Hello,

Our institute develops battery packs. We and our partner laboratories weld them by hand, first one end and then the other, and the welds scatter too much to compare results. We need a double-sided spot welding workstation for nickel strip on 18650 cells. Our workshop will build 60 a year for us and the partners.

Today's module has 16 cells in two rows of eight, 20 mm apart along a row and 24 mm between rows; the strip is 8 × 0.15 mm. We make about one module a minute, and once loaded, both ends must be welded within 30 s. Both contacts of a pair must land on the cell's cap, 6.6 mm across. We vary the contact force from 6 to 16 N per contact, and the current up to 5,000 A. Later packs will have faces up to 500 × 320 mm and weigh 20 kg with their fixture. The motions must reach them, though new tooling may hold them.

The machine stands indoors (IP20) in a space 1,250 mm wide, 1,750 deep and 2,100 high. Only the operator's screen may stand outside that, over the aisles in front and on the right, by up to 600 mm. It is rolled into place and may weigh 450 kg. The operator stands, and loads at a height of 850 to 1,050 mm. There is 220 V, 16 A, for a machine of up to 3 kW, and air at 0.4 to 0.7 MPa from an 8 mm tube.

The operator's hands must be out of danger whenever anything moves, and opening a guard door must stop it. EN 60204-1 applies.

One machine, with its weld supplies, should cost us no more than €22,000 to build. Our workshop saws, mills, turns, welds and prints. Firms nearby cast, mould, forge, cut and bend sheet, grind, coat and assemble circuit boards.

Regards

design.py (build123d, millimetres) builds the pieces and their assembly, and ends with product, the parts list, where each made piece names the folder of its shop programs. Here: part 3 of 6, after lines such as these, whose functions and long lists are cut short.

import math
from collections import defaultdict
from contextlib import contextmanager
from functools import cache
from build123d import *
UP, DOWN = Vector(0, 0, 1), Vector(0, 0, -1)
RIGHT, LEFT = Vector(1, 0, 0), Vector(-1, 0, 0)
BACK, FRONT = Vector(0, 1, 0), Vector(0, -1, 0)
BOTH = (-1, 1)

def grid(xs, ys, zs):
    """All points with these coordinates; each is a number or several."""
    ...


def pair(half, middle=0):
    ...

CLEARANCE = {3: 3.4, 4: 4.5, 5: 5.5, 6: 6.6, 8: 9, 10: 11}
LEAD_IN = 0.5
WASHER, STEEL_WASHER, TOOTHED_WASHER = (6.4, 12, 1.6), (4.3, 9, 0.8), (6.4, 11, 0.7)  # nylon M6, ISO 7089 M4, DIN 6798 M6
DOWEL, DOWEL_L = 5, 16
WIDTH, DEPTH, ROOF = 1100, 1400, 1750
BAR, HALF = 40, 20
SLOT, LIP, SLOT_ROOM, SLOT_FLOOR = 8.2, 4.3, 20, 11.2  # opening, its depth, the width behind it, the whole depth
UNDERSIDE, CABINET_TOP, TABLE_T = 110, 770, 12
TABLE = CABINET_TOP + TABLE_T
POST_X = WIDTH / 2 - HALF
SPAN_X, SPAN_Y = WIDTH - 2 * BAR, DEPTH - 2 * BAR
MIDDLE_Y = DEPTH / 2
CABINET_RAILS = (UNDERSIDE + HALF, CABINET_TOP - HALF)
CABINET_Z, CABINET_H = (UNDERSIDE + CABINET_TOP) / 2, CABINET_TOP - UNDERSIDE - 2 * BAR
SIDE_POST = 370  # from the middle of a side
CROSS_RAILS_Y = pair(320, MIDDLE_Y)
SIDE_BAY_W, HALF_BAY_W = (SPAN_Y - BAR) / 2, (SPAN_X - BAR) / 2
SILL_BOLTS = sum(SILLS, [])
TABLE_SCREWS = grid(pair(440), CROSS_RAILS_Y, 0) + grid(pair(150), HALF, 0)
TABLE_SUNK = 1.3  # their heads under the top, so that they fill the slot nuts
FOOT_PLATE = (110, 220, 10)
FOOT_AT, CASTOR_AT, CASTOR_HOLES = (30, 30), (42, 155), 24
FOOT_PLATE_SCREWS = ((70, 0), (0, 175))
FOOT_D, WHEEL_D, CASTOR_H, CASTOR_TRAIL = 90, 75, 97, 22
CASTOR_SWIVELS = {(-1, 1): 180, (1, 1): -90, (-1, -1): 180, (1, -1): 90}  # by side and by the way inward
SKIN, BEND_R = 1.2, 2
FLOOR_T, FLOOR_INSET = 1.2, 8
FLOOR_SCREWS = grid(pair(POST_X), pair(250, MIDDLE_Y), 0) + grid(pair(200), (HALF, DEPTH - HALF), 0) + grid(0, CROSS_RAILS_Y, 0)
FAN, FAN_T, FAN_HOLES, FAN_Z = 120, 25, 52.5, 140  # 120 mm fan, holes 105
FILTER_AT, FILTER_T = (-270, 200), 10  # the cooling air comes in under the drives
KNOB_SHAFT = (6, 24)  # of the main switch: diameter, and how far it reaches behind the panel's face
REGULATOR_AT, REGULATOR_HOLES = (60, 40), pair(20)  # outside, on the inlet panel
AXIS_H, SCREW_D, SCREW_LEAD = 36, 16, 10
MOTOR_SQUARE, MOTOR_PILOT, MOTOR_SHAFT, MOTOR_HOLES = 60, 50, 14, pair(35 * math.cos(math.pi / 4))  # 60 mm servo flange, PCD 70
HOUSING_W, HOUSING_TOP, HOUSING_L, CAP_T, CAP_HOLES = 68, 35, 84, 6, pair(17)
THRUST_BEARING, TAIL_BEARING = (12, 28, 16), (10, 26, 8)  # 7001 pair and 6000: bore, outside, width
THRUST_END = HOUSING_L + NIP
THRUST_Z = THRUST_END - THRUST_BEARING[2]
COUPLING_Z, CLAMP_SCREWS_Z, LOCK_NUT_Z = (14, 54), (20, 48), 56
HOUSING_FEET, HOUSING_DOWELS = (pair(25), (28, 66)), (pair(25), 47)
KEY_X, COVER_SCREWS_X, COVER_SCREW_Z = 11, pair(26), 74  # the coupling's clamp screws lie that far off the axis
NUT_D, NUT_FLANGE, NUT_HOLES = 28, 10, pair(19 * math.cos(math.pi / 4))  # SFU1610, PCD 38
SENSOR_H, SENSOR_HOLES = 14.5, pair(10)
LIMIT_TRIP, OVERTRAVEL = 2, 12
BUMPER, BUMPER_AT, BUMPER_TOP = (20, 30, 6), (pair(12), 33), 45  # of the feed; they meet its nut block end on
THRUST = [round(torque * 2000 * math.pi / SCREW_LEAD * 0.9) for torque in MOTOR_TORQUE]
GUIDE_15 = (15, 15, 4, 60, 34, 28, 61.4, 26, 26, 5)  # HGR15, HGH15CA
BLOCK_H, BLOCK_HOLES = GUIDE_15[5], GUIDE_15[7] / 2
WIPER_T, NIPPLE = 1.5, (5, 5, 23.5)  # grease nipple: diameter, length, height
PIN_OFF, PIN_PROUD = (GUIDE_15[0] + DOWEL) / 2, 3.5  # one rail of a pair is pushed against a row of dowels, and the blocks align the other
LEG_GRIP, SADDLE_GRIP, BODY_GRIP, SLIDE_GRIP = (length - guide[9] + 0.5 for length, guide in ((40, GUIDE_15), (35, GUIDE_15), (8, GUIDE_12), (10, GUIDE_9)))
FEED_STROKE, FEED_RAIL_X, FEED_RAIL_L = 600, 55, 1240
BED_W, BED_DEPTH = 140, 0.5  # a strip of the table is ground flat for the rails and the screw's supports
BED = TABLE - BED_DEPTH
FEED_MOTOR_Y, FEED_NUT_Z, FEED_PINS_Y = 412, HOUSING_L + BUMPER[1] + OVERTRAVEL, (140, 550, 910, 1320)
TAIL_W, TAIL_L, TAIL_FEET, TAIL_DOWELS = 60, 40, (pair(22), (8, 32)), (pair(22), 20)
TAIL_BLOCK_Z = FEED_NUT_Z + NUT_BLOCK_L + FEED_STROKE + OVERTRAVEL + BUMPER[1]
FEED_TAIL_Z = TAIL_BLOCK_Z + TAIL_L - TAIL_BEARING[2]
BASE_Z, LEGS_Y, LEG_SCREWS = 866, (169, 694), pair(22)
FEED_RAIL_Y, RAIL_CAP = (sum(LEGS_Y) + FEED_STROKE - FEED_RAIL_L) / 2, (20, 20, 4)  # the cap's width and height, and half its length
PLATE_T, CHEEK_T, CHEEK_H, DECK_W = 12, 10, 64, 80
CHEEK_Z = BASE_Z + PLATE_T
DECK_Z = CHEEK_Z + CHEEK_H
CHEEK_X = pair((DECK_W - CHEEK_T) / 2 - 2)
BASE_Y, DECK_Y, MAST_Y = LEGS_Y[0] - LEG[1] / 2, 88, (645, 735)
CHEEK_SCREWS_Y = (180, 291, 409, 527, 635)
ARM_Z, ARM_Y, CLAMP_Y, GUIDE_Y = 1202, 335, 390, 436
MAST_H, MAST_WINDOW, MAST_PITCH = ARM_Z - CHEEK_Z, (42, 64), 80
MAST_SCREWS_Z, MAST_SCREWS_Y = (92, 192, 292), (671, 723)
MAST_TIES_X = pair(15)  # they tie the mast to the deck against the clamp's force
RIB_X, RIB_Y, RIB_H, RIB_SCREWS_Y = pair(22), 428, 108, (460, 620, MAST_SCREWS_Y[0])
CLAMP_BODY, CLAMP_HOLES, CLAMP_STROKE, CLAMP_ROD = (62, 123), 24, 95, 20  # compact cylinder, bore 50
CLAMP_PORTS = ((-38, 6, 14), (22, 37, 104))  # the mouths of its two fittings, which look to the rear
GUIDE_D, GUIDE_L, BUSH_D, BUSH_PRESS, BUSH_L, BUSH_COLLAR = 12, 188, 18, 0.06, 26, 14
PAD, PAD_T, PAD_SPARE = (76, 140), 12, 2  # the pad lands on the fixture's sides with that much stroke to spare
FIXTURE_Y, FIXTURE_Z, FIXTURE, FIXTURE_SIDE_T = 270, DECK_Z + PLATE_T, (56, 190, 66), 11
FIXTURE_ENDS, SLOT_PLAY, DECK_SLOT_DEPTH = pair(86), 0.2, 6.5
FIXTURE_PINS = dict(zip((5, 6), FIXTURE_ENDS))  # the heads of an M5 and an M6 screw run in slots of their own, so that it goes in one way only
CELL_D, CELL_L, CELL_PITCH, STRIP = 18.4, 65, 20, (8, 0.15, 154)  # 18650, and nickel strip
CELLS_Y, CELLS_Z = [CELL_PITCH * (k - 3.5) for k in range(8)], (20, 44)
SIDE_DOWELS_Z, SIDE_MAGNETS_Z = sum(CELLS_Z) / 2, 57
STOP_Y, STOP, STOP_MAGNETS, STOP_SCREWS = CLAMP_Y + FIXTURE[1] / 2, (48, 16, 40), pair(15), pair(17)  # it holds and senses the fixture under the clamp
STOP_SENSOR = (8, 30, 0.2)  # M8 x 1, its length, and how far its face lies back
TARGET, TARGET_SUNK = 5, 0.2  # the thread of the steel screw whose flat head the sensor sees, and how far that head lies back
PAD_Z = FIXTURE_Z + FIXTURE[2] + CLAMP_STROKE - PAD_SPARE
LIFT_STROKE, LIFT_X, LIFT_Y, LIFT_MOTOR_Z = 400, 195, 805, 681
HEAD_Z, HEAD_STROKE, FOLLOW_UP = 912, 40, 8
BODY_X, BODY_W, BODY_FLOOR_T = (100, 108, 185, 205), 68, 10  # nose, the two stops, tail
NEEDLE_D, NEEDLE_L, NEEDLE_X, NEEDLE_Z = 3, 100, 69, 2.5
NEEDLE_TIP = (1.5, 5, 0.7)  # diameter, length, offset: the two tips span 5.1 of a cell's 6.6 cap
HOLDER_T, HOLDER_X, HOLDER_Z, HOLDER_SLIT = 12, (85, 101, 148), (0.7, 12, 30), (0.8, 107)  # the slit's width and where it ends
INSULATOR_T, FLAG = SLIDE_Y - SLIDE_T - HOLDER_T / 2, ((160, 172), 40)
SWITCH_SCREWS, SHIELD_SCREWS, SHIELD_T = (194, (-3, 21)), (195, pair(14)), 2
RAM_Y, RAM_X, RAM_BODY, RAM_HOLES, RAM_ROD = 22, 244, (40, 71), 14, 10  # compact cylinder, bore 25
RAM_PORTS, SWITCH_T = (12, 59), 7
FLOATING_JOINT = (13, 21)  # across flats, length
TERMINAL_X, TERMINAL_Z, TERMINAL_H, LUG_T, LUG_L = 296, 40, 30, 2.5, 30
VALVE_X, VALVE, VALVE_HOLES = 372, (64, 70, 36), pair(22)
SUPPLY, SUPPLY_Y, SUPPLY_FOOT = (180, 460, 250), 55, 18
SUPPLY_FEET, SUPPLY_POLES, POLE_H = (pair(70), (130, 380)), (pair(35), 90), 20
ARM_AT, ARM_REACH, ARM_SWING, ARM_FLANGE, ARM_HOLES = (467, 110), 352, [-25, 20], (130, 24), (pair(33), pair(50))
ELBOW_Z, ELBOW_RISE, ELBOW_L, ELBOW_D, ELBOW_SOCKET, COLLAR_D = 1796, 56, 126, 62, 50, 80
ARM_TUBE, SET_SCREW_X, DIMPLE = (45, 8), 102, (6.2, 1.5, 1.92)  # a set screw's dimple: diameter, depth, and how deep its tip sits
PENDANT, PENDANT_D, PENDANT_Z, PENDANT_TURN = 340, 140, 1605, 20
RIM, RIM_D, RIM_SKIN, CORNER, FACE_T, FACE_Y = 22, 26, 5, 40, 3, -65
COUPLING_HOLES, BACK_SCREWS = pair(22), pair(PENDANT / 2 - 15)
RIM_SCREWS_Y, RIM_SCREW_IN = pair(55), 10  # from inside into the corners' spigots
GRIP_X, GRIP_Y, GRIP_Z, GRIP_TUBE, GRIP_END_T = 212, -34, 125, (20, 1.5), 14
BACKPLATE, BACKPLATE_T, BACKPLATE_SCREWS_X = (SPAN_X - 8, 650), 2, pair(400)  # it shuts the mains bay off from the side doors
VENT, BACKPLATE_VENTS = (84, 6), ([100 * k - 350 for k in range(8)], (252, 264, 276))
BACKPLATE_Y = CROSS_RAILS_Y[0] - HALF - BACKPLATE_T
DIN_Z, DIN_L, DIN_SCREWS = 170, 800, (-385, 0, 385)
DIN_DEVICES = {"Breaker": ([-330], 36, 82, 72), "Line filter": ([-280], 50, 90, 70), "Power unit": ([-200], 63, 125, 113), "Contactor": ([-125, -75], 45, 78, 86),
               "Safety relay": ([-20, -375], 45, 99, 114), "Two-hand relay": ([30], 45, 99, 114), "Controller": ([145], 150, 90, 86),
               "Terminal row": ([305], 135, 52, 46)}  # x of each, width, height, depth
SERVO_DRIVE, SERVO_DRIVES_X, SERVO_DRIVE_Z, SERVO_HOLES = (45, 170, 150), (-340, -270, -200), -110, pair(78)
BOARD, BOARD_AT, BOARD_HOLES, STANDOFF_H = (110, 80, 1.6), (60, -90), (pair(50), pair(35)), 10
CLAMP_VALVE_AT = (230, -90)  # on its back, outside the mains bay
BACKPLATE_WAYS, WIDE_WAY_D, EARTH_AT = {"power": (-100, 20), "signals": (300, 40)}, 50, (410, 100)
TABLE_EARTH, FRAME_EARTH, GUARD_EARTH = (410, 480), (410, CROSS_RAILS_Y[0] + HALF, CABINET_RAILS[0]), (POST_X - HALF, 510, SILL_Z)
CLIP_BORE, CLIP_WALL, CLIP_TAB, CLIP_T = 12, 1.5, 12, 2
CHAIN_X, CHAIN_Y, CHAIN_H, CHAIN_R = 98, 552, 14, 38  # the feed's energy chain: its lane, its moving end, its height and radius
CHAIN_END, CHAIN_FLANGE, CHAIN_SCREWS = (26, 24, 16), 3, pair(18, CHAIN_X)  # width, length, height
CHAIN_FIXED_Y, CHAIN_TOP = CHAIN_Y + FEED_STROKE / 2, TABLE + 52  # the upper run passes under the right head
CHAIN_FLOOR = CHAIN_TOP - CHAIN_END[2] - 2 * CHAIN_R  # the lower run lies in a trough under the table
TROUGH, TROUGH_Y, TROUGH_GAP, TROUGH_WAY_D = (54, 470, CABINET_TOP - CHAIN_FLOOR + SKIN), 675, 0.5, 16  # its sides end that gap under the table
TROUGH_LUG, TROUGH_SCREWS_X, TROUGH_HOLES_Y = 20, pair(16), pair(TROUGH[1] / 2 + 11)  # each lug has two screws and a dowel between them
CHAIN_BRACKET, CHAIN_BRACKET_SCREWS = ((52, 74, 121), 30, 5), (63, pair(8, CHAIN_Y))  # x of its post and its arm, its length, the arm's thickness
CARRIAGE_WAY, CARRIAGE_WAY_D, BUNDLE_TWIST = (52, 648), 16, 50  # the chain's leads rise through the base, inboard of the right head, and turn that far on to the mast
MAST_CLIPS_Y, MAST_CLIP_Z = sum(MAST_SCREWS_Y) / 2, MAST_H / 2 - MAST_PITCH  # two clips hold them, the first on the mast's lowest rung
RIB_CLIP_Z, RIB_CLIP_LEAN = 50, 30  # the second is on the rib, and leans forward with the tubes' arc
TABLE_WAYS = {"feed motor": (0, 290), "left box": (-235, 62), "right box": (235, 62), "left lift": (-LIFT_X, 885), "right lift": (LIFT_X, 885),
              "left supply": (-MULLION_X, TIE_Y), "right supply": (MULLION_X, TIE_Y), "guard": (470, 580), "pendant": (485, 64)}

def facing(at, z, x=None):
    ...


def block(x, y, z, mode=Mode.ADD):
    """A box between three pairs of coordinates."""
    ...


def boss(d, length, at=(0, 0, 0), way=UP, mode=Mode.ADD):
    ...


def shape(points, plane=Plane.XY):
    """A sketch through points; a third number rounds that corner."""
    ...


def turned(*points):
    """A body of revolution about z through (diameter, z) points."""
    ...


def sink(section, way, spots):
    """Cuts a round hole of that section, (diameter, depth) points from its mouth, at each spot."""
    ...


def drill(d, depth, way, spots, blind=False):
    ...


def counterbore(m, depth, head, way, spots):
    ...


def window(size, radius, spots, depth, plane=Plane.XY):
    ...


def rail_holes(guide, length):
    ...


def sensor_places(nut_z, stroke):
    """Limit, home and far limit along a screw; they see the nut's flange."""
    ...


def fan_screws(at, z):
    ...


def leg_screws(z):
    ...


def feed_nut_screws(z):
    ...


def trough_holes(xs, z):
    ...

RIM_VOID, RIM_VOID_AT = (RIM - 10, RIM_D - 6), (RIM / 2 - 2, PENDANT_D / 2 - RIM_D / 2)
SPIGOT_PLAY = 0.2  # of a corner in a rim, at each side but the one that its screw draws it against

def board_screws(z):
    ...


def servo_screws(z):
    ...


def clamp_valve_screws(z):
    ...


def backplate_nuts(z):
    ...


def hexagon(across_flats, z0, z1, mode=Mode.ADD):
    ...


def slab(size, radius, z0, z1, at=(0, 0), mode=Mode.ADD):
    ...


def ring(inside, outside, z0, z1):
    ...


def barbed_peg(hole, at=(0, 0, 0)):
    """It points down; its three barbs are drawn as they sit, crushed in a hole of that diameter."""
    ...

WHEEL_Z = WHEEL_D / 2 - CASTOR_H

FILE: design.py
def corner_threads():
    """For the back's screw, and across each spigot."""
    inset, along, face = PENDANT / 2 - BACK_SCREWS[1], CORNER + RIM_SCREW_IN, RIM_VOID_AT[0] + RIM_VOID[0] / 2
    return [(FRONT, [(inset, PENDANT_D / 2, inset)]), (LEFT, grid(face, RIM_SCREWS_Y, along)), (DOWN, grid(along, RIM_SCREWS_Y, face))]


@cache
def make_pendant_corner():
    """Its outer corner is the origin; its spigots enter the rims of the two walls."""
    spigot, inset = (RIM_VOID[0] - SPIGOT_PLAY, RIM_VOID[1] - 2 * SPIGOT_PLAY), RIM_VOID_AT[0] + SPIGOT_PLAY / 2
    with BuildPart() as part:
        extrude(shape([(0, 0, 14), (CORNER, 0), (CORNER, RIM), (RIM, RIM), (RIM, CORNER), (0, CORNER)], Plane.XZ), PENDANT_D / 2, both=True)
        fillet([edge for edge in part.edges() if abs(edge.center().Y) > PENDANT_D / 2 - 1 and min(edge.center().X, edge.center().Z) < 6], 7)
        block((RIM - 4.5, CORNER), (FACE_Y, FACE_Y + FACE_T + 0.2), (RIM - 4.5, CORNER), Mode.SUBTRACT)
        for y in pair(RIM_VOID_AT[1]):
            slab(spigot, 5, CORNER, CORNER + 20, (inset, y))
            with BuildSketch(Plane.YZ.offset(CORNER)):
                with Locations((y, inset)):
                    RectangleRounded(*spigot[::-1], 5)
            extrude(amount=20)
        for way, spots in corner_threads():
            drill(4, 11, way, spots)
    return part.part


@cache
def make_grip_end():
    reach = GRIP_X - PENDANT / 2
    with BuildPart() as part:
        boss(GRIP_TUBE[0] + 2, GRIP_END_T, (reach, 0, -GRIP_END_T / 2))
        fillet(part.edges().group_by(Axis.Z)[-1], 3)
        block((0, reach), pair(8), pair(5))
        barbed_peg(GRIP_TUBE[0] - 2 * GRIP_TUBE[1], (reach, 0, -GRIP_END_T / 2))
        drill(5, 14, RIGHT, [(0, 0, 0)])
    return part.part


def swivel(z0):
    """The collar under an elbow, which stands on z = 0, with the cable's way."""
    boss(COLLAR_D, -z0, (0, 0, z0))
    boss(56, 12)
    drill(32, 12 - z0, UP, [(0, 0, z0)])


@cache
def make_arm_base():
    (side, height), z0 = ARM_FLANGE, ROOF - ELBOW_Z
    with BuildPart() as part:
        slab((side, side), 16, z0, z0 + height)
        chamfer(part.edges().group_by(Axis.Z)[-1], 3)
        swivel(z0)
        counterbore(6, height, height - 11, DOWN, grid(*ARM_HOLES, z0 + height))
    return part.part


@cache
def make_pendant_coupling():
    z0 = PENDANT_Z + PENDANT / 2 - ELBOW_Z
    with BuildPart() as part:
        swivel(z0)
        drill(6, 14, UP, grid(COUPLING_HOLES, COUPLING_HOLES, z0))
        sink([(12.4, 0), (12.4, 1), (8, 1), (8, 14)], LEFT, [(COLLAR_D / 2, 0, -8)])
    return part.part


@cache
def make_clamp_lever():
    with BuildPart() as part:
        boss(12, 17, (COLLAR_D / 2 - 1, 0, -8), RIGHT)
        boss(8, 11, (COLLAR_D / 2 - 1, 0, -8), LEFT)
        extrude(shape([(50, -14), (96, -20.5), (96, -14, 2), (62, 1, 3), (50, 1, 3)], Plane.XZ), 6, both=True)
    return part.part


MITRE = ((-32, 30), (25, ELBOW_RISE + ELBOW_D / 2))
COVER_AT = facing(((MITRE[0][0] + MITRE[1][0]) / 2, 0, (MITRE[0][1] + MITRE[1][1]) / 2), (-1, 0, 1), (1, 0, 1))
COVER_PEGS = grid(pair(24), pair(19), 0)


@cache
def make_elbow():
    """It turns about z; its socket points along x."""
    with BuildPart() as part:
        extrude(shape([(MITRE[0][0], 20), *MITRE, (58, MITRE[1][1]), (82, ELBOW_RISE), (36, 8), (0, 8)], Plane.XZ), ELBOW_D / 2 - 0.5, both=True)
        fillet([edge for edge in part.edges() if abs(edge.center().Y) > 1 and edge.center().Z > 21], 7)
        add(turned((0, 0.1), (COLLAR_D, 0.1), (COLLAR_D, 18), (COLLAR_D - 8, 23), (0, 23)))
        boss(ELBOW_D - 0.2, ELBOW_L - 40, (40, 0, ELBOW_RISE), RIGHT)
        drill(56.2, 12.2, UP, [(0, 0, 0)])
        drill(ARM_TUBE[0] + 0.2, ELBOW_SOCKET, LEFT, [(ELBOW_L, 0, ELBOW_RISE)])
        extrude(shape([(-16, 0), (16, 0), (16, 18), (38, 41), (80, 41), (80, 71), (20, 71), (-16, 35)], Plane.XZ), 15, both=True, mode=Mode.SUBTRACT)
        drill(6, 10, DOWN, [(SET_SCREW_X, 0, ELBOW_RISE + ELBOW_D / 2)])
        with Locations(COVER_AT):
            drill(4, 6, DOWN, COVER_PEGS)
    return part.part


@cache
def make_elbow_cover():
    with BuildPart() as part:
        slab((math.dist(*MITRE) - 2, ELBOW_D - 10), 5, 0, 4)
        fillet(part.edges().group_by(Axis.Z)[-1], 2)
        for spot in COVER_PEGS:
            boss(4, 5, spot, DOWN)
    return part.part


@cache
def make_servo_motor(length):
    """Its flange is z = 0; power and encoder plugs stand on top."""
    with BuildPart() as part:
        slab((MOTOR_SQUARE, MOTOR_SQUARE), 3, -length, 0)
        for x, y, _ in grid(pair(MOTOR_SQUARE / 2), pair(MOTOR_SQUARE / 2), 0):
            slab((22, 22), 5, -length, -8, (x, y), Mode.SUBTRACT)
        boss(MOTOR_PILOT - 0.02, 3)
        for z in (12 - length, 36 - length):
            block(pair(10), (MOTOR_SQUARE / 2, MOTOR_SQUARE / 2 + 10), pair(8, z))
        drill(CLEARANCE[5], 8, DOWN, grid(MOTOR_HOLES, MOTOR_HOLES, 0))
        drill(MOTOR_SHAFT + 0.1, 64, DOWN, [(0, 0, 3)])
    return part.part


@cache
def make_motor_shaft():
    with BuildPart() as part:
        add(turned((0, -60), (MOTOR_SHAFT, -60), (MOTOR_SHAFT, 29.5), (MOTOR_SHAFT - 1, 30), (0, 30)))
    return part.part


@cache
def make_coupling():
    z0, z1 = COUPLING_Z
    with BuildPart() as part:
        add(turned((MOTOR_SHAFT, z0), (32, z0), (32, z0 + 16), (26, z0 + 16), (26, z1 - 16), (32, z1 - 16), (32, z1), (10, z1), (10, z1 - 17), (MOTOR_SHAFT, z1 - 17)))
        drill(6, 11, FRONT, grid(KEY_X, 16, CLAMP_SCREWS_Z))  # the clamp screws' heads lie in these
    return part.part


@cache
def make_ball_screw(tail):
    journal, end = THRUST_BEARING[0], TAIL_BEARING[0]
    groove = tail + TAIL_BEARING[2]
    with BuildPart() as part:
        add(turned((0, 39), (9, 39), (10, 39.5), (10, LOCK_NUT_Z - 1), (journal, LOCK_NUT_Z - 1), (journal, THRUST_END), (SCREW_D, THRUST_END), (SCREW_D, tail - 1),
                   (14, tail), (end, tail), (end, groove), (8, groove), (8, groove + 1.05), (end, groove + 1.05), (end, groove + 3), (end - 1, groove + 3.5), (0, groove + 3.5)))
    return part.part


@cache
def make_ball_nut():
    with BuildPart() as part:
        boss(48, NUT_FLANGE, way=DOWN)
        block(pair(24), pair(20), (-NUT_FLANGE, 0), Mode.INTERSECT)
        boss(NUT_D - 0.03, 47)
        Hole(SCREW_D / 2 + 0.04)
        drill(CLEARANCE[5], NUT_FLANGE, DOWN, grid(NUT_HOLES, NUT_HOLES, 0))
    return part.part


@cache
def make_lock_nut():
    with BuildPart() as part:
        hexagon(19, LOCK_NUT_Z, THRUST_Z - 4)
        boss(17, 4, (0, 0, THRUST_Z - 4))
        drill(THRUST_BEARING[0], THRUST_Z - LOCK_NUT_Z, UP, [(0, 0, LOCK_NUT_Z)])
    return part.part


@cache
def make_bearing_ring(sizes, outer):
    inside, outside, width = sizes
    return ring(inside + 5.2, outside, 0, width) if outer else ring(inside, inside + 5.1, 0, width)


@cache
def make_e_clip():
    with BuildPart() as part:
        add(ring(8, 16, 0, 1))
        block((0, 9), pair(3.4), (0, 1), Mode.SUBTRACT)
    return part.part


def rail_section(guide, gap=0):
    half, height = guide[0] / 2, guide[1]
    side = [(half, -gap), (half, 0.45 * height), (0.78 * half, 0.55 * height), (0.78 * half, 0.7 * height), (half, 0.8 * height), (half, height + gap)]
    return shape([(x + gap, y) for x, y in side] + [(-x - gap, y) for x, y in side[::-1]])


@cache
def make_rail(guide, length):
    """Along z, standing on y = 0."""
    with BuildPart() as part:
        extrude(rail_section(guide), length, UP)
        counterbore(guide[2], guide[1], {15: 5.3, 12: 4.5, 9: 3.5}[guide[0]], FRONT, grid(0, guide[1], rail_holes(guide, length)))
    return part.part


@cache
def make_guide_block(guide, wiper=0):
    """With wipers of their own it is that much shorter at each end, and has a grease nipple."""
    _, rail_h, m, _, width, height, length, across, along, depth = guide
    with BuildPart() as part:
        block(pair(width / 2), (0.29 * rail_h, height), pair(0.33 * length))
        block(pair(width / 2 - 0.5), (0.29 * rail_h, height - 0.6), pair(length / 2 - wiper))  # end caps
        extrude(rail_section(guide, 0.04), length, both=True, mode=Mode.SUBTRACT)
        drill(m, depth, FRONT, grid(pair(across / 2), height, pair(along / 2)))
        if wiper:
            boss(NIPPLE[0], wiper + NIPPLE[1], (0, NIPPLE[2], length / 2 - wiper))
    return part.part


@cache
def make_guide_wiper():
    _, rail_h, _, _, width, height, length, *_ = GUIDE_15
    with BuildPart() as part:
        block(pair(width / 2 - 0.5), (0.29 * rail_h, height - 0.6), (length / 2 - WIPER_T, length / 2))
        extrude(rail_section(GUIDE_15, 0.04), length, both=True, mode=Mode.SUBTRACT)
        drill(NIPPLE[0], length, UP, [(0, NIPPLE[2], 0)])
    return part.part


@cache
def make_rail_cap():
    """It is pushed over the rail's end, which lies at z = 0."""
    width, height, half = RAIL_CAP
    with BuildPart() as part:
        extrude(shape([(-width / 2, 0), (width / 2, 0), (width / 2, height, 4), (-width / 2, height, 4)]), half, both=True)
        extrude(rail_section(GUIDE_15), half, UP, mode=Mode.SUBTRACT)
    return part.part


@cache
def make_buffer(d, height, m):
    with BuildPart() as part:
        boss(d, height)
        fillet(part.edges().group_by(Axis.Z)[-1], d / 8)
        boss(m, 1.6 * m, way=DOWN)
    return part.part


@cache
def make_proximity_sensor():
    with BuildPart() as part:
        block(pair(14), (0, 5), pair(4.5))
        block(pair(6), (0, SENSOR_H), pair(4.5))
        drill(CLEARANCE[3], 5, BACK, grid(SENSOR_HOLES, 0, 0))
    return part.part


@cache
def make_fixture_sensor():
    """Its face is z = 0."""
    with BuildPart() as part:
        boss(*STOP_SENSOR[:2])
        boss(6, STOP_SENSOR[1] + 6)
    return part.part


def cylinder_body(side, length):
    """Extruded, with grooves for the reed switch; the rod leaves at z = 0."""
    slab((side, side), side / 10, 0, length)
    with PolarLocations(side / 2, 4):
        with Locations((0, side / 8), (0, -side / 8)):
            Box(side / 8, side / 14, length, align=(Align.CENTER, Align.CENTER, Align.MIN), mode=Mode.SUBTRACT)


@cache
def make_clamp_cylinder():
    side, length = CLAMP_BODY
    with BuildPart() as part:
        cylinder_body(side, length)
        add(turned((0, length), (32, length), (32, length + 62), (26, length + 68), (14, length + 68), (14, length + 85), (0, length + 85)))
        for port in CLAMP_PORTS:
            boss(11, 12, port, FRONT)
        boss(9, 8, (CLAMP_PORTS[0][0], 0, CLAMP_PORTS[0][2]), RIGHT)
        drill(CLAMP_ROD + 0.1, 160, UP, [(0, 0, 0)])
        drill(8, 16, UP, grid(pair(CLAMP_HOLES), pair(CLAMP_HOLES), 0))
    return part.part


@cache
def make_rod(d, length, m):
    """Ground and chromed, tapped at its foot."""
    with BuildPart() as part:
        add(turned((0, 0), (d, 0), (d, length - LEAD_IN), (d - 2 * LEAD_IN, length), (0, length)))
        drill(m, 15, UP, [(0, 0, 0)])
    return part.part


@cache
def make_head_cylinder():
    side, length = RAM_BODY
    with BuildPart() as part:
        cylinder_body(side, length)
        for z in RAM_PORTS:
            boss(9, 13, (0, 1 - side / 2, z), FRONT)
        drill(RAM_ROD + 0.1, length - 5, UP, [(0, 0, 0)])
        drill(CLEARANCE[4], length, UP, grid(pair(RAM_HOLES), pair(RAM_HOLES), 0))
    return part.part


@cache
def make_head_piston_rod():
    """Its end is tapped, and has two flats for a spanner."""
    end = BODY_X[3] + FLOATING_JOINT[1] - RAM_X
    with BuildPart() as part:
        boss(RAM_ROD, RAM_BODY[1] - 5 - end, (0, 0, end))
        for side in BOTH:
            block((side * 4, side * RAM_ROD), pair(RAM_ROD), (end, end + 5), Mode.SUBTRACT)
        drill(6, 11, UP, [(0, 0, end)])
    return part.part


@cache
def make_floating_joint():
    across_flats, length = FLOATING_JOINT
    with BuildPart() as part:
        hexagon(across_flats, 0, length - 6)
        hexagon(8, length - 6, length)
        boss(6, length + 20, (0, 0, -11))
    return part.part


@cache
def make_needle():
    """Its tip stands off toward +x."""
    d, length, offset = NEEDLE_TIP
    with BuildPart() as part:
        boss(d, length, (offset, 0, 0))
        boss(NEEDLE_D, NEEDLE_L - length, (0, 0, length))
    return part.part


@cache
def make_force_switch():
    """Its fork straddles the flag, about z = 0; the flag breaks its beam after 2.5 mm."""
    fork = FLAG[0][1] + 0.5
    with BuildPart() as part:
        block((fork, SWITCH_SCREWS[0] + 6), (SWITCH_SCREWS[1][0] - 5, SWITCH_SCREWS[1][1] + 5), pair(SWITCH_T / 2))
        block((fork, fork + 9), (HOLDER_T / 2 - 0.5, HOLDER_T / 2 + INSULATOR_T + 0.5), pair(SWITCH_T / 2), Mode.SUBTRACT)
        drill(CLEARANCE[3], SWITCH_T, UP, grid(*SWITCH_SCREWS, -SWITCH_T / 2))
    return part.part


@cache
def make_lug(m):
    with BuildPart() as part:
        boss(2 * m, LUG_T)
        block((0, 14), pair(4.5), (0, LUG_T))
        boss(m + 4, LUG_L - 12, (12, 0, m / 2 + 2.1), RIGHT)
        drill(m + 0.4, LUG_T, UP, [(0, 0, 0)])
    return part.part


@cache
def make_terminal_post():
    with BuildPart() as part:
        add(turned((0, -9), (8, -9), (8, 0), (24, 0), (24, 6), (19, 12), (19, TERMINAL_H - 12), (22, TERMINAL_H - 6), (22, TERMINAL_H), (8, TERMINAL_H), (8, TERMINAL_H - 14), (0, TERMINAL_H - 14)))
    return part.part


@cache
def make_valve():
    width, length, height = VALVE
    with BuildPart() as part:
        slab((width / 2, length), 2, 0, height)
        block(pair(width / 2), pair(14), (0, height - 6))
        drill(CLEARANCE[4], height, UP, grid(0, VALVE_HOLES, 0))
    return part.part


@cache
def make_regulator():
    with BuildPart() as part:
        slab((54, 50), 3, 0, 3)
        block(pair(14), pair(22), (0, 20))
        slab((44, 44), 4, 16, 60)
        boss(36, 80, (0, -22, 38), FRONT)
        boss(30, 45, (0, 22, 38), BACK)
        boss(30, 14, (0, 0, 60))
        boss(14, 18, (22, 0, 38), RIGHT)  # push-in inlet for the shop's 8 mm tube
        drill(8, 16, LEFT, [(40, 0, 38)])
        drill(CLEARANCE[4], 3, UP, grid(REGULATOR_HOLES, 0, 0))
        drill(9, 60, UP, grid(REGULATOR_HOLES, 0, 3))
    return part.part


@cache
def make_supply_case():
    """The middle of its front lower edge is the origin."""
    width, depth, height = SUPPLY
    with BuildPart() as part:
        block(pair(width / 2), (0, depth), (0, height))
        fillet(part.edges().filter_by(Axis.Y), 3)
        for side in BOTH:
            for k in range(8):
                block(pair(1, side * width / 2), pair(3, 150 + 16 * k), (16, 40), Mode.SUBTRACT)
    return part.part


@cache
def make_supply_bezel():
    with BuildPart() as part:
        with BuildSketch(Plane.XZ):
            with Locations((0, SUPPLY[2] / 2)):
                RectangleRounded(SUPPLY[0], SUPPLY[2], 3)
                Rectangle(SUPPLY[0] - 16, SUPPLY[2] - 20, mode=Mode.SUBTRACT)
        extrude(amount=4)
    return part.part


@cache
def make_supply_display():
    with BuildPart() as part:
        block(pair(64), (-1.5, 0), (132, 234))
    return part.part


@cache
def make_supply_keys():
    keys = [(-32 + x, 100 + z) for x, z in ((-19, 0), (19, 0), (0, 13), (0, -13))] + [(x, z) for x in (20, 43, 66) for z in (88, 112)]
    with BuildPart() as part:
        with BuildSketch(Plane.XZ):
            with Locations(*keys):
                RectangleRounded(15, 11, 2)
        extrude(amount=1.5)
        block(pair(78), (0, 0.01), (78, 122))
    return part.part


@cache
def make_supply_switch():
    with BuildPart() as part:
        block(pair(9, 68), (-1.5, 0), (32, 60))
        extrude(shape([(-1.5, 36), (-5, 56), (-1.5, 56)], Plane.YZ.offset(68)), 6, both=True)
    return part.part


@cache
def make_supply_foot():
    with BuildPart() as part:
        add(turned((6, 0), (26, 0), (34, SUPPLY_FOOT), (0, SUPPLY_FOOT), (0, 14), (6, 14)))
    return part.part


@cache
def make_supply_pole():
    with BuildPart() as part:
        slab((26, 26), 2, 0, POLE_H)
        drill(8, 17, DOWN, [(0, 0, POLE_H)])
    return part.part


@cache
def make_din_rail():
    half = [(13.5, 0), (13.5, 6.5), (17.5, 6.5), (17.5, 7.5), (12.5, 7.5), (12.5, 1)]  # EN 60715, 35 x 7.5
    with BuildPart() as part:
        extrude(shape(half + [(-y, z) for y, z in half[::-1]], Plane.YZ), DIN_L / 2, both=True)
        drill(CLEARANCE[4], 1, UP, grid(DIN_SCREWS, 0, 0))
    return part.part


@cache
def make_din_device(name):
    """It clips over the rail's edges; its terminals lie on the two shoulders."""
    _, width, height, depth = DIN_DEVICES[name]
    half = [(17.5, 7.5), (17.5, 6.5), (17, 6.5), (17.5, 4), (height / 2, 4), (height / 2, 0.7 * depth), (0.28 * height, 0.7 * depth), (0.28 * height, depth)]
    with BuildPart() as part:
        extrude(shape(half + [(-y, z) for y, z in half[::-1]], Plane.YZ), width / 2, both=True)
        ways = int(width // 11)
        drill(5, 4, DOWN, grid([11 * (k - (ways - 1) / 2) for k in range(ways)], pair(0.39 * height), 0.7 * depth))
    return part.part


@cache
def make_servo_drive():
    width, height, depth = SERVO_DRIVE
    with BuildPart() as part:
        slab((width, height), 2, 0, 4)
        slab((width, height - 26), 2, 0, depth)
        for y, length in ((42, 36), (0, 30), (-45, 40)):
            block(pair(7), pair(length / 2, y), (depth, depth + 12))
        drill(CLEARANCE[4], 4, UP, grid(0, SERVO_HOLES, 0))
    return part.part


@cache
def make_fan():
    with BuildPart() as part:
        slab((FAN, FAN), 6, 0, FAN_T)
        drill(FAN - 6, FAN_T - 3, DOWN, [(0, 0, FAN_T)])
        drill(FAN / 2 - 16, 3, UP, grid(pair(24), pair(24), 0))
        boss(40, 24)
        for k in range(7):
            with Locations(Rot(0, 0, k * 360 / 7) * Pos(36, 0, 14) * Rot(35, 0, 0)):
                Box(38, 24, 1.5)
        drill(4, FAN_T, UP, fan_screws((0, 0), 0))
    return part.part


@cache
def make_fan_guard():
    with BuildPart() as part:
        slab((FAN, FAN), 6, 0, 3)
        with Locations(*[Rot(0, 0, 90 * k) for k in range(4)]):
            for k in range(5):
                with Locations((0, 16 + 9.5 * k, 0)):
                    Box(22 + 14 * min(k, 3), 6, 6, mode=Mode.SUBTRACT)
        drill(CLEARANCE[4], 3, UP, fan_screws((0, 0), 0))
    return part.part


@cache
def make_air_filter():
    with BuildPart() as part:
        slab((FAN + 4, FAN + 4), 6, 0, FILTER_T)
        slab((94, 94), 3, 0, FILTER_T - 2, mode=Mode.SUBTRACT)
        window(VENT, 2.5, [(0, 10 * k) for k in range(-4, 5)], FILTER_T)
        drill(CLEARANCE[4], FILTER_T, UP, fan_screws((0, 0), 0))
    return part.part


@cache
def make_bulkhead(thread, mouth):
    """A socket: its hexagon lies on z = 0, its thread points to -z."""
    with BuildPart() as part:
        hexagon(thread + 4, 0, 6)
        add(turned((0, -12), (thread, -12), (thread, 18), (thread - 4, 22), (0, 22)))
        drill(*mouth, DOWN, [(0, 0, 22)])
    return part.part


@cache
def make_bulkhead_nut(thread):
    with BuildPart() as part:
        hexagon(thread + 5, -5, 0)
        Hole(thread / 2)
    return part.part


@cache
def make_socket_hood():
    """It screws onto the socket's thread behind the nut, and its gland closes round the cable."""
    with BuildPart() as part:
        add(turned((20, 0), (28, 0), (28, 24), (23, 28), (23, 40), (17, 40), (17, 7), (20, 7)))
    return part.part


@cache
def make_switch_shroud():
    """It is pushed over the switch's terminals, and shuts them in."""
    with BuildPart() as part:
        slab((52, 52), 6, -60, -4)
        slab((48, 48), 4, -42, 0, mode=Mode.SUBTRACT)
        slab((42, 42), 4, -58, 0, mode=Mode.SUBTRACT)
        drill(10.4, 2, UP, grid(0, pair(9), -60))
    return part.part


@cache
def make_knob_collar():
    way = KNOB_SHAFT[0] + 0.1
    with BuildPart() as part:
        add(turned((way, -16), (22, -16), (22, 0), (46, 0), (46, 6), (34, 8), (way, 8)))
    return part.part


@cache
def make_main_knob():
    d, reach = KNOB_SHAFT
    with BuildPart() as part:
        add(turned((0, -reach), (d, -reach), (d, 8), (34, 8), (34, 13), (0, 13)))
        slab((10, 34), 3, 13, 24)
    return part.part


@cache
def make_grommet(d, wall):
    """Its barb snaps through a hole of that diameter."""
    with BuildPart() as part:
        add(turned((d - 2.5, -wall - 4), (d - 1, -wall - 4), (d + 1, -wall), (d - 0.2, -wall), (d - 0.2, 0), (d + 5, 0), (d + 4, 1.5), (d - 2.5, 1.5)))
    return part.part


@cache
def make_cell():
    with BuildPart() as part:
        add(turned((0, 0), (CELL_D - 0.8, 0), (CELL_D, 0.5), (CELL_D, 63.3), (CELL_D - 0.8, 63.8), (6.6, 63.8), (6.6, CELL_L), (0, CELL_L)))
    return part.part


@cache
def make_nickel_strip():
    with BuildPart() as part:
        block(pair(STRIP[2] / 2), pair(STRIP[0] / 2), (0, STRIP[1]))
    return part.part


# ---------------------------------------------------------------- putting it together

places, bodies, joins, order = defaultdict(list), defaultdict(list), [], []
joints, stops, couples, drives, springs, tools = [], [], [], [], [], []
setting, benches = [(Location(), "frame")], [order]

FRONT_WALL, REAR_WALL = Location(), Pos(0, DEPTH) * Rot(0, 0, 180)  # x to the right as seen from outside, y inward
SIDE_WALLS = {side: Pos(side * WIDTH / 2, MIDDLE_Y) * Rot(0, 0, side * 90) for side in BOTH}
SIDE_NAME = {-1: "left", 1: "right"}
FEED_DRIVE = facing((0, FEED_MOTOR_Y, BED + AXIS_H), BACK, LEFT)
LIFT_DRIVES = {side: facing((side * LIFT_X, LIFT_Y, LIFT_MOTOR_Z), UP, LEFT) for side in BOTH}
HEADS = {side: Pos(0, MIDDLE_Y, HEAD_Z) * Rot(0, 90 - side * 90, 0) for side in BOTH}
PENDANT_AT = Pos(ARM_AT[0] + ARM_REACH, ARM_AT[1], PENDANT_Z) * Rot(0, 0, PENDANT_TURN)
CONTROLS = facing((0, BACKPLATE_Y, CABINET_Z), FRONT, RIGHT)
INLET_PANEL = facing(((HALF_BAY_W + BAR) / 2, DEPTH, CABINET_Z), FRONT, RIGHT)
REGULATOR = facing((*REGULATOR_AT, 0), DOWN, LEFT)  # on that panel
MAST_CLIPS = [facing((x + CHEEK_T / 2, MAST_CLIPS_Y, z), RIGHT, BACK) * Rot(0, 0, lean)
              for x, z, lean in ((CHEEK_X[1], CHEEK_Z + MAST_CLIP_Z, 0), (RIB_X[1], ARM_Z + PLATE_T + RIB_CLIP_Z, RIB_CLIP_LEAN))]
RAIL_EARTHS = {"front": ((0, BAR, CABINET_RAILS[0]), BACK),  # the studs for the doors' straps, and the way that they face
               **{hand: ((side * SPAN_X / 2, MIDDLE_Y, CABINET_RAILS[0]), LEFT * side) for side, hand in SIDE_NAME.items()}}


@contextmanager
def within(place=Location(), body=None):
    """What follows is placed in these coordinates, and on this body."""
    setting.append((setting[-1][0] * place, body or setting[-1][1]))
    yield
    setting.pop()


def point(at):
    return [round(v, 3) for v in (setting[-1][0] * Pos(*at)).position]


def heading(way):
    return [round(b - a, 3) for a, b in zip(point((0, 0, 0)), point(way))]


def copy_of(piece, place=Location(), body=None):
    places[piece].append(setting[-1][0] * place)
    name = f"{piece}-{len(places[piece])}"
    bodies[body or setting[-1][1]].append(name)
    return name


def step(names, side, travel, **more):
    benches[-1].append({"put": list(names), "from": heading(side), "travel": travel, **more})
    return names


def put(piece, spots, side, travel=40, join=None, to=()):
    """Copies of a piece go in from that side, each joined to the copies in to."""
    names = step([copy_of(piece, spot) for spot in spots], side, travel)
    joins.extend([name, other, join] for name in names for other in to)
    return names


@contextmanager
def bench(name, side, travel):
    """What follows is built aside, and then goes in as one."""
    benches.append([])
    yield
    name = f"{name} {sum(entry.get('group', '').rpartition(' ')[0] == name for entry in order) + 1}"
    order.append({"group": name, "steps": benches.pop()})
    step(["@" + name], side, travel)


def screws(kind, m, length, way, spots, reach=0, then=None):
    """They point that way. reach: how deep they sit among other pieces; then: a further move that leads out."""
    names = put(f"{kind} screw M{m}x{length}", [facing(spot, -way) for spot in spots], -way, length + 2 + reach)
    if then:
        benches[-1][-1] = {"put": names, "path": [heading(-way * (length + 2)), heading(then)]}
    return names


def twist_in(piece, spot, outward, along):
    """A hammer head is turned into line with the slot, and lifted out."""
    return step([copy_of(piece, facing(spot, outward, along))], outward, 12, turn={"at": point(spot), "axis": heading(outward), "angle": 90})[0]


def slot_nuts(spots, outward, along):
    for spot in spots:
        twist_in("Slot nut", spot, outward, along)


def joint(name, kind, on, at, axis, **more):
    joints.append({"name": name, "type": kind, "on": on, "moves": name, "at": point(at), "axis": heading(axis), **more})


def bar(start, way):
    return facing(start, way, RIGHT if way == UP else UP.cross(way))


def joint_screws(way, spots):
    """Their heads will slide into the slots of the profiles that they meet."""
    screws("Button", 8, 16, way, [Vector(spot) - way * LIP for spot in spots])


def screwed_bars(piece, starts, way, length, side=UP, ends=(True, True)):
    names = put(piece, [bar(start, way) for start in starts], side)
    if ends[0]:
        joint_screws(way, starts)
    if ends[1]:
        joint_screws(-way, [Vector(start) + way * length for start in starts])
    return names


def end_wall(y, mullion, rails):
    """A mullion between two rails, which slides down between the corner posts."""
    (_, low), (_, high) = rails
    with bench("end wall", UP, high - low + BAR):
        screwed_bars(mullion, [(0, y, low + HALF)], UP, high - low - BAR)
        names = [put(piece, [bar((-SPAN_X / 2, y, z), RIGHT)], RIGHT, SPAN_X)[0] for piece, z in rails]
        for side in BOTH:
            joint_screws(LEFT * side, grid(side * SPAN_X / 2, y, (low, high)))
    return names


def build_cabinet():
    screwed_bars("Cross rail", grid(-SPAN_X / 2, CROSS_RAILS_Y, CABINET_RAILS), RIGHT, SPAN_X)
    screwed_bars("Cabinet mullion", grid(pair(POST_X), pair(SIDE_POST, MIDDLE_Y), UNDERSIDE + BAR), UP, CABINET_H)
    rails = grid(pair(POST_X), BAR, CABINET_RAILS)
    put("Cabinet side rail", [bar(start, BACK) for start in rails], BACK, SPAN_Y)
    joint_screws(BACK, rails)
    joint_screws(FRONT, grid(pair(POST_X), DEPTH - BAR, CABINET_RAILS))
    put("Cabinet post", [bar(start, UP) for start in grid(pair(POST_X), (HALF, DEPTH - HALF), UNDERSIDE)], UP, CABINET_TOP - UNDERSIDE)
    build_controls()
    for y in (HALF, DEPTH - HALF):
        end_wall(y, "Cabinet mullion", [("End rail", z) for z in CABINET_RAILS])
    for x, y, _ in FLOOR_SCREWS:
        slot_nuts([(x, y, UNDERSIDE)], DOWN, BACK if abs(x) == POST_X else RIGHT)
    below = UNDERSIDE - FLOOR_T
    with bench("floor", DOWN, 40):
        floor = put("Cabinet floor", [Pos(0, 0, below)], DOWN)
        put("Clinch nut M4", [Pos(*spot) for spot in fan_screws(FILTER_AT, UNDERSIDE)], UP, 10, "press", floor)
    put("Toothed washer", [facing((x, y, below), DOWN) for x, y, _ in FLOOR_SCREWS], DOWN, 10)
    screws("Button", 6, 12, UP, [(x, y, below - TOOTHED_WASHER[2]) for x, y, _ in FLOOR_SCREWS])
    put("Air filter", [facing((*FILTER_AT, below), DOWN, RIGHT)], DOWN, 15)
    screws("Button", 4, 16, UP, fan_screws(FILTER_AT, below - FILTER_T))
    for at, inward in RAIL_EARTHS.values():
        slot_nuts([at], inward, UP.cross(inward))
        earth_stud(at, inward, UP)
    for side in BOTH:
        for y, inward in ((HALF, 1), (DEPTH - HALF, -1)):
            build_foot(side, y, inward)


def build_foot(side, y, inward):
    low = UNDERSIDE - FOOT_PLATE[2]

    def at(dx, dy, z):
        return (side * (POST_X - dx), y + inward * dy, z)

    for spot, along in zip(FOOT_PLATE_SCREWS, (RIGHT, BACK)):
        slot_nuts([at(*spot, UNDERSIDE)], DOWN, along)
    upright = side * inward < 0
    put("Foot plate", [facing(at(0, 0, low if upright else UNDERSIDE), UP if upright else DOWN, LEFT * side)], DOWN)
    screws("Button", 8, 20, UP, [at(0, 0, low)])
    screws("Button", 6, 20, UP, [at(*spot, low) for spot in FOOT_PLATE_SCREWS])
    with within(Pos(*at(*CASTOR_AT, low)) * Rot(0, 0, CASTOR_SWIVELS[side, inward])):
        step([copy_of("Castor fork"), copy_of("Castor wheel", facing((0, CASTOR_TRAIL, WHEEL_Z), RIGHT))], DOWN, 20)
        for way in BOTH:
            screws("Button", 6, 12, UP, grid(way * CASTOR_HOLES, pair(CASTOR_HOLES), -3), then=RIGHT * way * 20)
    with within(Pos(*at(*FOOT_AT, 0))), bench("foot", DOWN, 40):
        step([copy_of("Foot base"), copy_of("Foot stem")], UP, 10)
        put("Foot nut", [Pos(0, 0, low - 8)], UP, 50)


def earth_stud(at, outward, lead):
    put("Earth lug", [facing(at, outward, lead)], outward, 60)
    screws("Cap", 6, 12, -outward, [Vector(at) + outward * LUG_T], reach=50)

def build_controls():
    slot_nuts(grid(BACKPLATE_SCREWS_X, CROSS_RAILS_Y[0] - HALF, CABINET_RAILS), FRONT, RIGHT)
    with within(CONTROLS):
        with bench("controls", UP, BACKPLATE_Y):
            plate = put("Backplate", [Location()], UP)
            put("Standoff", [Pos(*spot) for spot in board_screws(-BACKPLATE_T)], DOWN, 12, "press", plate)  # clinched, like the nuts
            put("Clinch nut M4", [facing(spot, DOWN) for spot in backplate_nuts(-BACKPLATE_T)], DOWN, 10, "press", plate)
            rail = put("DIN rail", [Pos(0, DIN_Z)], UP)
            screws("Button", 4, 6, DOWN, grid(DIN_SCREWS, DIN_Z, 1))
            for name, (xs, *_) in DIN_DEVICES.items():
                put(name, [Pos(x, DIN_Z) for x in xs], UP, 20, "snap", rail)
            put("Servo drive", [Pos(x, SERVO_DRIVE_Z) for x in SERVO_DRIVES_X], UP)
            screws("Cap", 4, 10, DOWN, servo_screws(4))
            put("Interface board", [Pos(*BOARD_AT, STANDOFF_H - BACKPLATE_T)], UP)
            screws("Cap", 3, 8, DOWN, board_screws(STANDOFF_H - BACKPLATE_T + BOARD[2]))
            put("Clinch nut M4", [Pos(*spot) for spot in clamp_valve_screws(0)], UP, 10, "press", plate)
            put("Valve", [facing((*CLAMP_VALVE_AT, -BACKPLATE_T), DOWN, RIGHT)], DOWN)
            screws("Cap", 4, 45, UP, clamp_valve_screws(-BACKPLATE_T - VALVE[2]))
            put("Wide grommet", [Pos(*spot) for spot in BACKPLATE_WAYS.values()], UP, 15, "snap", plate)
            put("Clinch nut M6", [facing((*EARTH_AT, -BACKPLATE_T), DOWN)], DOWN, 10, "press", plate)
            put("Earth lug", [facing((*EARTH_AT, 0), UP, LEFT)], UP, 15)
            screws("Cap", 6, 10, DOWN, [(*EARTH_AT, LUG_T)])
    screws("Button", 6, 12, BACK, grid(BACKPLATE_SCREWS_X, BACKPLATE_Y, CABINET_RAILS))
    slot_nuts([FRAME_EARTH], BACK, RIGHT)
    earth_stud(FRAME_EARTH, BACK, UP)


def build_table():
    for x, y, _ in TABLE_SCREWS + SILL_BOLTS:
        slot_nuts([(x, y, CABINET_TOP)], UP, BACK if abs(x) == POST_X else RIGHT)
    table = put("Table", [Pos(0, 0, CABINET_TOP)], UP)
    screws("Countersunk", 6, 20, DOWN, [(x, y, TABLE - TABLE_SUNK) for x, y, _ in TABLE_SCREWS])
    earth_stud((*TABLE_EARTH, CABINET_TOP), DOWN, LEFT)
    build_chain_trough(table[0])
    put("Grommet", [Pos(x, y, BED if abs(x) < BED_W / 2 else TABLE) for x, y in TABLE_WAYS.values()], UP, 20, "snap", table)
    return table[0]


def build_chain_trough(table):
    (_, length, depth), below = TROUGH, CHAIN_FLOOR - SKIN
    dowels(trough_holes(0, CABINET_TOP), DOWN, DOWEL_L - TABLE_T, table, reach=50)
    with bench("trough", DOWN, 50):
        trough = put("Chain trough", [Pos(CHAIN_X, TROUGH_Y, below)], UP)
        put("Clinch nut M4", [facing(spot, DOWN) for spot in grid(CHAIN_SCREWS, CHAIN_FIXED_Y, below)], DOWN, 10, "press", trough)
        put("Chain end", [Pos(CHAIN_X, CHAIN_FIXED_Y, CHAIN_FLOOR)], UP)
        screws("Button", 4, 10, DOWN, grid(CHAIN_SCREWS, CHAIN_FIXED_Y, CHAIN_FLOOR + CHAIN_FLANGE), reach=25)
        put("Trough grommet", [facing((CHAIN_X, TROUGH_Y + length / 2, below + depth / 2), BACK)], BACK, 30, "snap", trough)
    screws("Button", 4, 10, UP, trough_holes(TROUGH_SCREWS_X, CABINET_TOP - SKIN), reach=50)


def dowels(spots, way, proud, seat, reach=0):
    """They are pressed into the copy named, and stand that way out of its face."""
    put(f"Dowel {DOWEL}x{DOWEL_L}", [facing(Vector(spot) + way * proud, -way) for spot in spots], way, DOWEL_L + 4 + reach, "press", [seat])


def diamond_pin(spot, way, seat, side, reach=0):
    """Its head stands that way out of the copy named; it is pressed in from that side, with its lands across x."""
    put("Diamond pin", [facing(spot, way, RIGHT)], side, DOWEL_L + 4 + reach, "press", [seat])


def locating_pins(spots, way, proud, seat):
    """Two pins in a row along x set one piece on another: a dowel, and a diamond pin."""
    dowels(spots[:1], way, proud, seat)
    diamond_pin(spots[1], way, seat, way)


def build_drive(name, motor, housing_, nut_z, tail_z, buffer, buffers_at):
    """Housing, buffers, bearings, screw, coupling and motor of one servo axis, in the drive's coordinates; it comes down on its dowels."""
    turning = name + " screw"
    with bench("drive", BACK, 20):
        put(housing_, [Location()], UP)
        step([copy_of("Thrust bearing outer", Pos(0, 0, THRUST_Z)), copy_of("Thrust bearing inner", Pos(0, 0, THRUST_Z), turning)], UP, 20)
        put("Bearing cap", [Pos(0, 0, THRUST_END)], UP)
        screws("Button", 4, 12, DOWN, grid(CAP_HOLES, CAP_HOLES, THRUST_END + CAP_T))
        buffers = put(buffer, [Pos(*spot) for spot in grid(*buffers_at, HOUSING_L)], UP, 20)
        with bench("screw", UP, 60):
            spindle, nut = step([copy_of(motor + " screw", body=turning), copy_of(motor + " nut", Pos(0, 0, nut_z), name)], UP, 10)
            with within(body=name):
                nut_block_ = put(motor + " nut block", [Pos(0, 0, nut_z)], UP, FEED_TAIL_Z)
                screws("Button", 5, 20, UP, grid(NUT_HOLES, NUT_HOLES, nut_z - NUT_FLANGE))
            build_tail(name, spindle, tail_z)
        with within(body=turning):
            put("Lock nut", [Location()], DOWN, THRUST_Z + 2)
            coupling = put("Coupling", [Location()], DOWN, COUPLING_Z[1] + 2, "clamp", [spindle])
        case, shaft = step([copy_of(motor + " motor"), copy_of(motor + " motor shaft", body=turning)], DOWN, 35)
        screws("Cap", 5, 16, UP, grid(MOTOR_HOLES, MOTOR_HOLES, -8))
    joins.append([coupling[0], shaft, "clamp"])
    joint(turning, "hinge", "frame", (0, 0, THRUST_Z + THRUST_BEARING[2] / 2), UP)
    couples.append({"follows": turning, "drive": name, "ratio": -360 / SCREW_LEAD, "between": [spindle, nut], "unit": True})
    drives.append({"joint": name, "by": [case, shaft], "rated": THRUST[0], "peak": THRUST[1], "speed": 500, "brake": motor == "Lift"})
    return spindle, nut_block_[0], buffers[0]


def build_tail(name, spindle, z):
    """The inner ring is pressed on while the loose screw stands on an anvil. The outer ring floats in its seat, so that the screw may grow."""
    _, inner = step([copy_of("Tail bearing outer", Pos(0, 0, z)), copy_of("Tail bearing inner", Pos(0, 0, z), name + " screw")], UP, 20)
    joins.append([inner, spindle, "press"])
    with within(body=name + " screw"):
        put("E-clip", [Pos(0, 0, z + TAIL_BEARING[2])], LEFT, 14, "snap", [spindle])


def build_sensors(nut_z, stroke):
    sensors = sensor_places(nut_z, stroke)
    put("Proximity sensor", [Pos(0, -AXIS_H, z) for z in sensors], BACK, 20)
    screws("Cap", 3, 12, FRONT, grid(SENSOR_HOLES, 5 - AXIS_H, sensors))


def build_rails(rail, x, z, length, blocks, body, base, pins):
    """Two rails in the drive's coordinates, the one at +x against its dowels; the blocks are run on from the far end, their nipples outward."""
    dowels(grid(x + PIN_OFF, -AXIS_H, pins), BACK, PIN_PROUD, base)
    rails = put(rail, [Pos(at, -AXIS_H, z) for at in pair(x)], BACK, 20)
    screws("Cap", 4, 20, FRONT, grid(pair(x), GUIDE_15[1] - 5.3 - AXIS_H, [z + dz for dz in rail_holes(GUIDE_15, length)]))
    with within(body=body):
        for at, turn in zip(blocks, (180, 0)):
            for place in (Pos(*spot) * Rot(0, turn, 0) for spot in grid(pair(x), -AXIS_H, at)):
                step([copy_of("Guide block", place), *[copy_of("Guide wiper", place * Rot(0, end, 0)) for end in (0, 180)]], UP, z + length - at + GUIDE_15[6])
    return rails


def build_feed(table):
    start, below = FEED_RAIL_Y - FEED_MOTOR_Y, BED_DEPTH - AXIS_H - TABLE_T
    with within(FEED_DRIVE):
        rails = build_rails("Feed rail", FEED_RAIL_X, start, FEED_RAIL_L, [y - FEED_MOTOR_Y for y in LEGS_Y], "feed", table, [y - FEED_MOTOR_Y for y in FEED_PINS_Y])
        for x, rail in zip(pair(FEED_RAIL_X), rails):
            put("Rail cap", [Pos(x, -AXIS_H, start)], DOWN, 10, "press", [rail])
        build_sensors(FEED_NUT_Z, FEED_STROKE)
        locating_pins(grid(HOUSING_DOWELS[0], -AXIS_H, HOUSING_DOWELS[1]), BACK, 6, table)
        spindle, nut_block_, front = build_drive("feed", "Feed", "Feed housing", FEED_NUT_Z, FEED_TAIL_Z, "Bumper", BUMPER_AT)
        with within(Pos(0, 0, TAIL_BLOCK_Z)):
            with bench("tail", UP, TAIL_L + BUMPER[1] + 10):
                put("Tail block", [Location()], UP)
                rear = put("Bumper", [facing(spot, DOWN) for spot in grid(*BUMPER_AT, 0)], DOWN, 12)
            (round_x, diamond_x), pins_z = TAIL_DOWELS
            dowels([(round_x, below, pins_z)], FRONT, -1.5, table, reach=50)
            diamond_pin((diamond_x, -AXIS_H, pins_z), BACK, table, FRONT, reach=50)
            screws("Cap", 6, 20, BACK, grid(TAIL_FEET[0], below, TAIL_FEET[1]), reach=50)
        screws("Cap", 6, 20, BACK, grid(HOUSING_FEET[0], below, HOUSING_FEET[1]), reach=50)
        servo_slide("feed", (0, 0, FEED_NUT_Z), UP, FEED_STROKE, [(nut_block_, front), (nut_block_, rear[0])])
    with within(body="feed"):
        build_carriage()


def servo_slide(name, at, axis, stroke, contacts):
    ends = [-OVERTRAVEL, stroke + OVERTRAVEL]
    joint(name, "slide", "frame", at, axis, range=ends)
    stops.extend({"joint": name, "at": end, "between": list(two)} for end, two in zip(ends, contacts))


def on_edge(xs, z):
    """Places for plates that are drawn lying flat and stand along the carriage."""
    return [facing((x - CHEEK_T / 2, 0, z), RIGHT, BACK) for x in xs]


def build_carriage():
    legs = grid(pair(FEED_RAIL_X), LEGS_Y, BED + BLOCK_H)
    put("Carriage leg", [Pos(*spot) for spot in legs], UP)
    screws("Cap", 4, 40, DOWN, [spot for x, y, z in legs for spot in grid(pair(BLOCK_HOLES, x), pair(BLOCK_HOLES, y), z + LEG_GRIP)])
    with bench("carriage", UP, 20):
        base = put("Carriage base", [Pos(0, 0, BASE_Z)], UP)
        put("Carriage grommet", [Pos(*CARRIAGE_WAY, CHEEK_Z)], UP, 20, "snap", base)
        put("Chain bracket", [Pos(0, 0, CHAIN_TOP)], DOWN)
        screws("Cap", 5, 40, UP, grid(*CHAIN_BRACKET_SCREWS, CHAIN_TOP))
        put("Chain end", [facing((CHAIN_X, CHAIN_Y, CHAIN_TOP), DOWN, RIGHT)], DOWN)
        screws("Button", 4, 8, UP, grid(CHAIN_SCREWS, CHAIN_Y, CHAIN_TOP - CHAIN_FLANGE), reach=15)
        put("Carriage cheek", on_edge(CHEEK_X, CHEEK_Z), UP)
        put("Mast cheek", on_edge(CHEEK_X, CHEEK_Z), UP)
        screws("Cap", 5, 16, UP, grid(CHEEK_X, CHEEK_SCREWS_Y + MAST_SCREWS_Y, BASE_Z + 5.5))
        put("Mast front", [facing((0, MAST_Y[0] + PLATE_T, CHEEK_Z), FRONT, RIGHT)], UP, MAST_H)
        screws("Cap", 5, 20, BACK, grid(CHEEK_X, MAST_Y[0], [CHEEK_Z + z for z in MAST_SCREWS_Z]))
    screws("Cap", 6, 16, DOWN, leg_screws(CHEEK_Z - 7))
    screws("Cap", 5, 16, DOWN, feed_nut_screws(CHEEK_Z - 5.5))
    deck = put("Deck", [Pos(0, 0, DECK_Z)], FRONT)
    screws("Cap", 5, 16, DOWN, grid(CHEEK_X, CHEEK_SCREWS_Y, FIXTURE_Z - 5.5))
    screws("Cap", 6, 20, FRONT, grid(MAST_TIES_X, MAST_Y[0] + PLATE_T, DECK_Z + PLATE_T / 2), reach=70)
    with within(Pos(0, STOP_Y, FIXTURE_Z)):
        with bench("stop", UP, 20):
            stop = put("Fixture stop", [Location()], UP)
            put("Magnet", [facing(spot, BACK) for spot in grid(STOP_MAGNETS, 0, SIDE_DOWELS_Z)], FRONT, 10, "glue", stop)
            put("Fixture sensor", [facing((0, STOP_SENSOR[2], SIDE_DOWELS_Z), BACK)], BACK, 20)
            put("Sensor nut", [facing((0, STOP[1], SIDE_DOWELS_Z), BACK, RIGHT)], BACK, 25)
        screws("Cap", 5, 50, DOWN, grid(STOP_SCREWS, STOP[1] / 2 + 1, STOP[2]))
    tools.append({"on": deck[0], "at": [0, CLAMP_Y, FIXTURE_Z], "payload_kg": 20})
    top, foot = ARM_Z + PLATE_T, PAD_Z + PAD_T + PLATE_T
    with bench("clamp", UP, 20):
        arm = put("Clamp arm", [Pos(0, 0, ARM_Z)], UP)
        put("Guide bush", [Pos(0, GUIDE_Y, top)], UP, 20, "press", arm)
        put("Clamp rib", on_edge(RIB_X, top), UP)
        screws("Cap", 5, 20, UP, grid(RIB_X, RIB_SCREWS_Y, ARM_Z))
        ram = step([copy_of("Clamp cylinder", Pos(0, CLAMP_Y, top)), copy_of("Clamp piston rod", Pos(0, CLAMP_Y, foot), "clamp")], UP, top - foot + 5)
        screws("Cap", 8, 25, UP, grid(pair(CLAMP_HOLES), pair(CLAMP_HOLES, CLAMP_Y), ARM_Z))
        with within(body="clamp"):
            put("Guide rod", [Pos(0, GUIDE_Y, foot)], DOWN, GUIDE_L - 60)
            plate = put("Pad plate", [Pos(0, CLAMP_Y, foot - PLATE_T)], DOWN)
            screws("Button", 10, 25, UP, [(0, CLAMP_Y, foot - PLATE_T)])  # with threadlocker, like all screws on moving parts
            screws("Button", 6, 20, UP, [(0, GUIDE_Y, foot - PLATE_T)])
            put("Clamp pad", [Pos(0, CLAMP_Y, PAD_Z)], DOWN, 20, "glue", plate)
    screws("Cap", 5, 20, DOWN, grid(CHEEK_X, MAST_SCREWS_Y, top))
    put("Cable clip", MAST_CLIPS, RIGHT, 15)
    screws("Cap", 5, 10, LEFT, [clip.position + RIGHT * CLIP_T for clip in MAST_CLIPS], reach=10)
    joint("clamp", "slide", "feed", (0, CLAMP_Y, top), DOWN, range=[0, CLAMP_STROKE])
    drives.append({"joint": "clamp", "by": ram, "rated": 785, "peak": 1374, "speed": 150})  # bore 50 at 0.4 and 0.7 MPa
    build_fixture(deck[0], stop[0])


def build_fixture(deck, stop):
    (width, length, _), travel = FIXTURE, CLAMP_Y - FIXTURE_Y
    with within(Pos(0, FIXTURE_Y, FIXTURE_Z), "fixture"):
        joint("fixture", "slide", "feed", (0, 0, 0), BACK, range=[0, travel], lifts_off=True)
        with bench("fixture", UP, 20):
            body = put("Fixture body", [Location()], UP)
            pins = [screws("Cap", m, 10, UP, [(0, y, 0)])[0] for m, y in FIXTURE_PINS.items()]
            put("Magnet", [facing(spot, FRONT) for spot in grid(STOP_MAGNETS, length / 2, SIDE_DOWELS_Z)], BACK, 10, "glue", body)
            screws("Cap", TARGET, 10, FRONT, [(0, length / 2 - TARGET - TARGET_SUNK, SIDE_DOWELS_Z)], reach=5)
            for side in BOTH:
                dowels(grid(side * width / 2, FIXTURE_ENDS, SIDE_DOWELS_Z), RIGHT * side, DOWEL_L / 2 + 0.5, body[0])
                put("Magnet", [facing(spot, LEFT * side) for spot in grid(side * width / 2, FIXTURE_ENDS, SIDE_MAGNETS_Z)], RIGHT * side, 10, "glue", body)
            put("Cell", [facing((-way * CELL_L / 2, y, z), RIGHT * way) for z, way in zip(CELLS_Z, BOTH) for y in CELLS_Y], RIGHT, 80, "rests", body)
            for side in BOTH:
                build_fixture_side(side, body[0])
    stops.extend({"joint": "fixture", "at": at, "between": two} for at, two in ((0, [pins[0], deck]), (travel, [body[0], stop])))
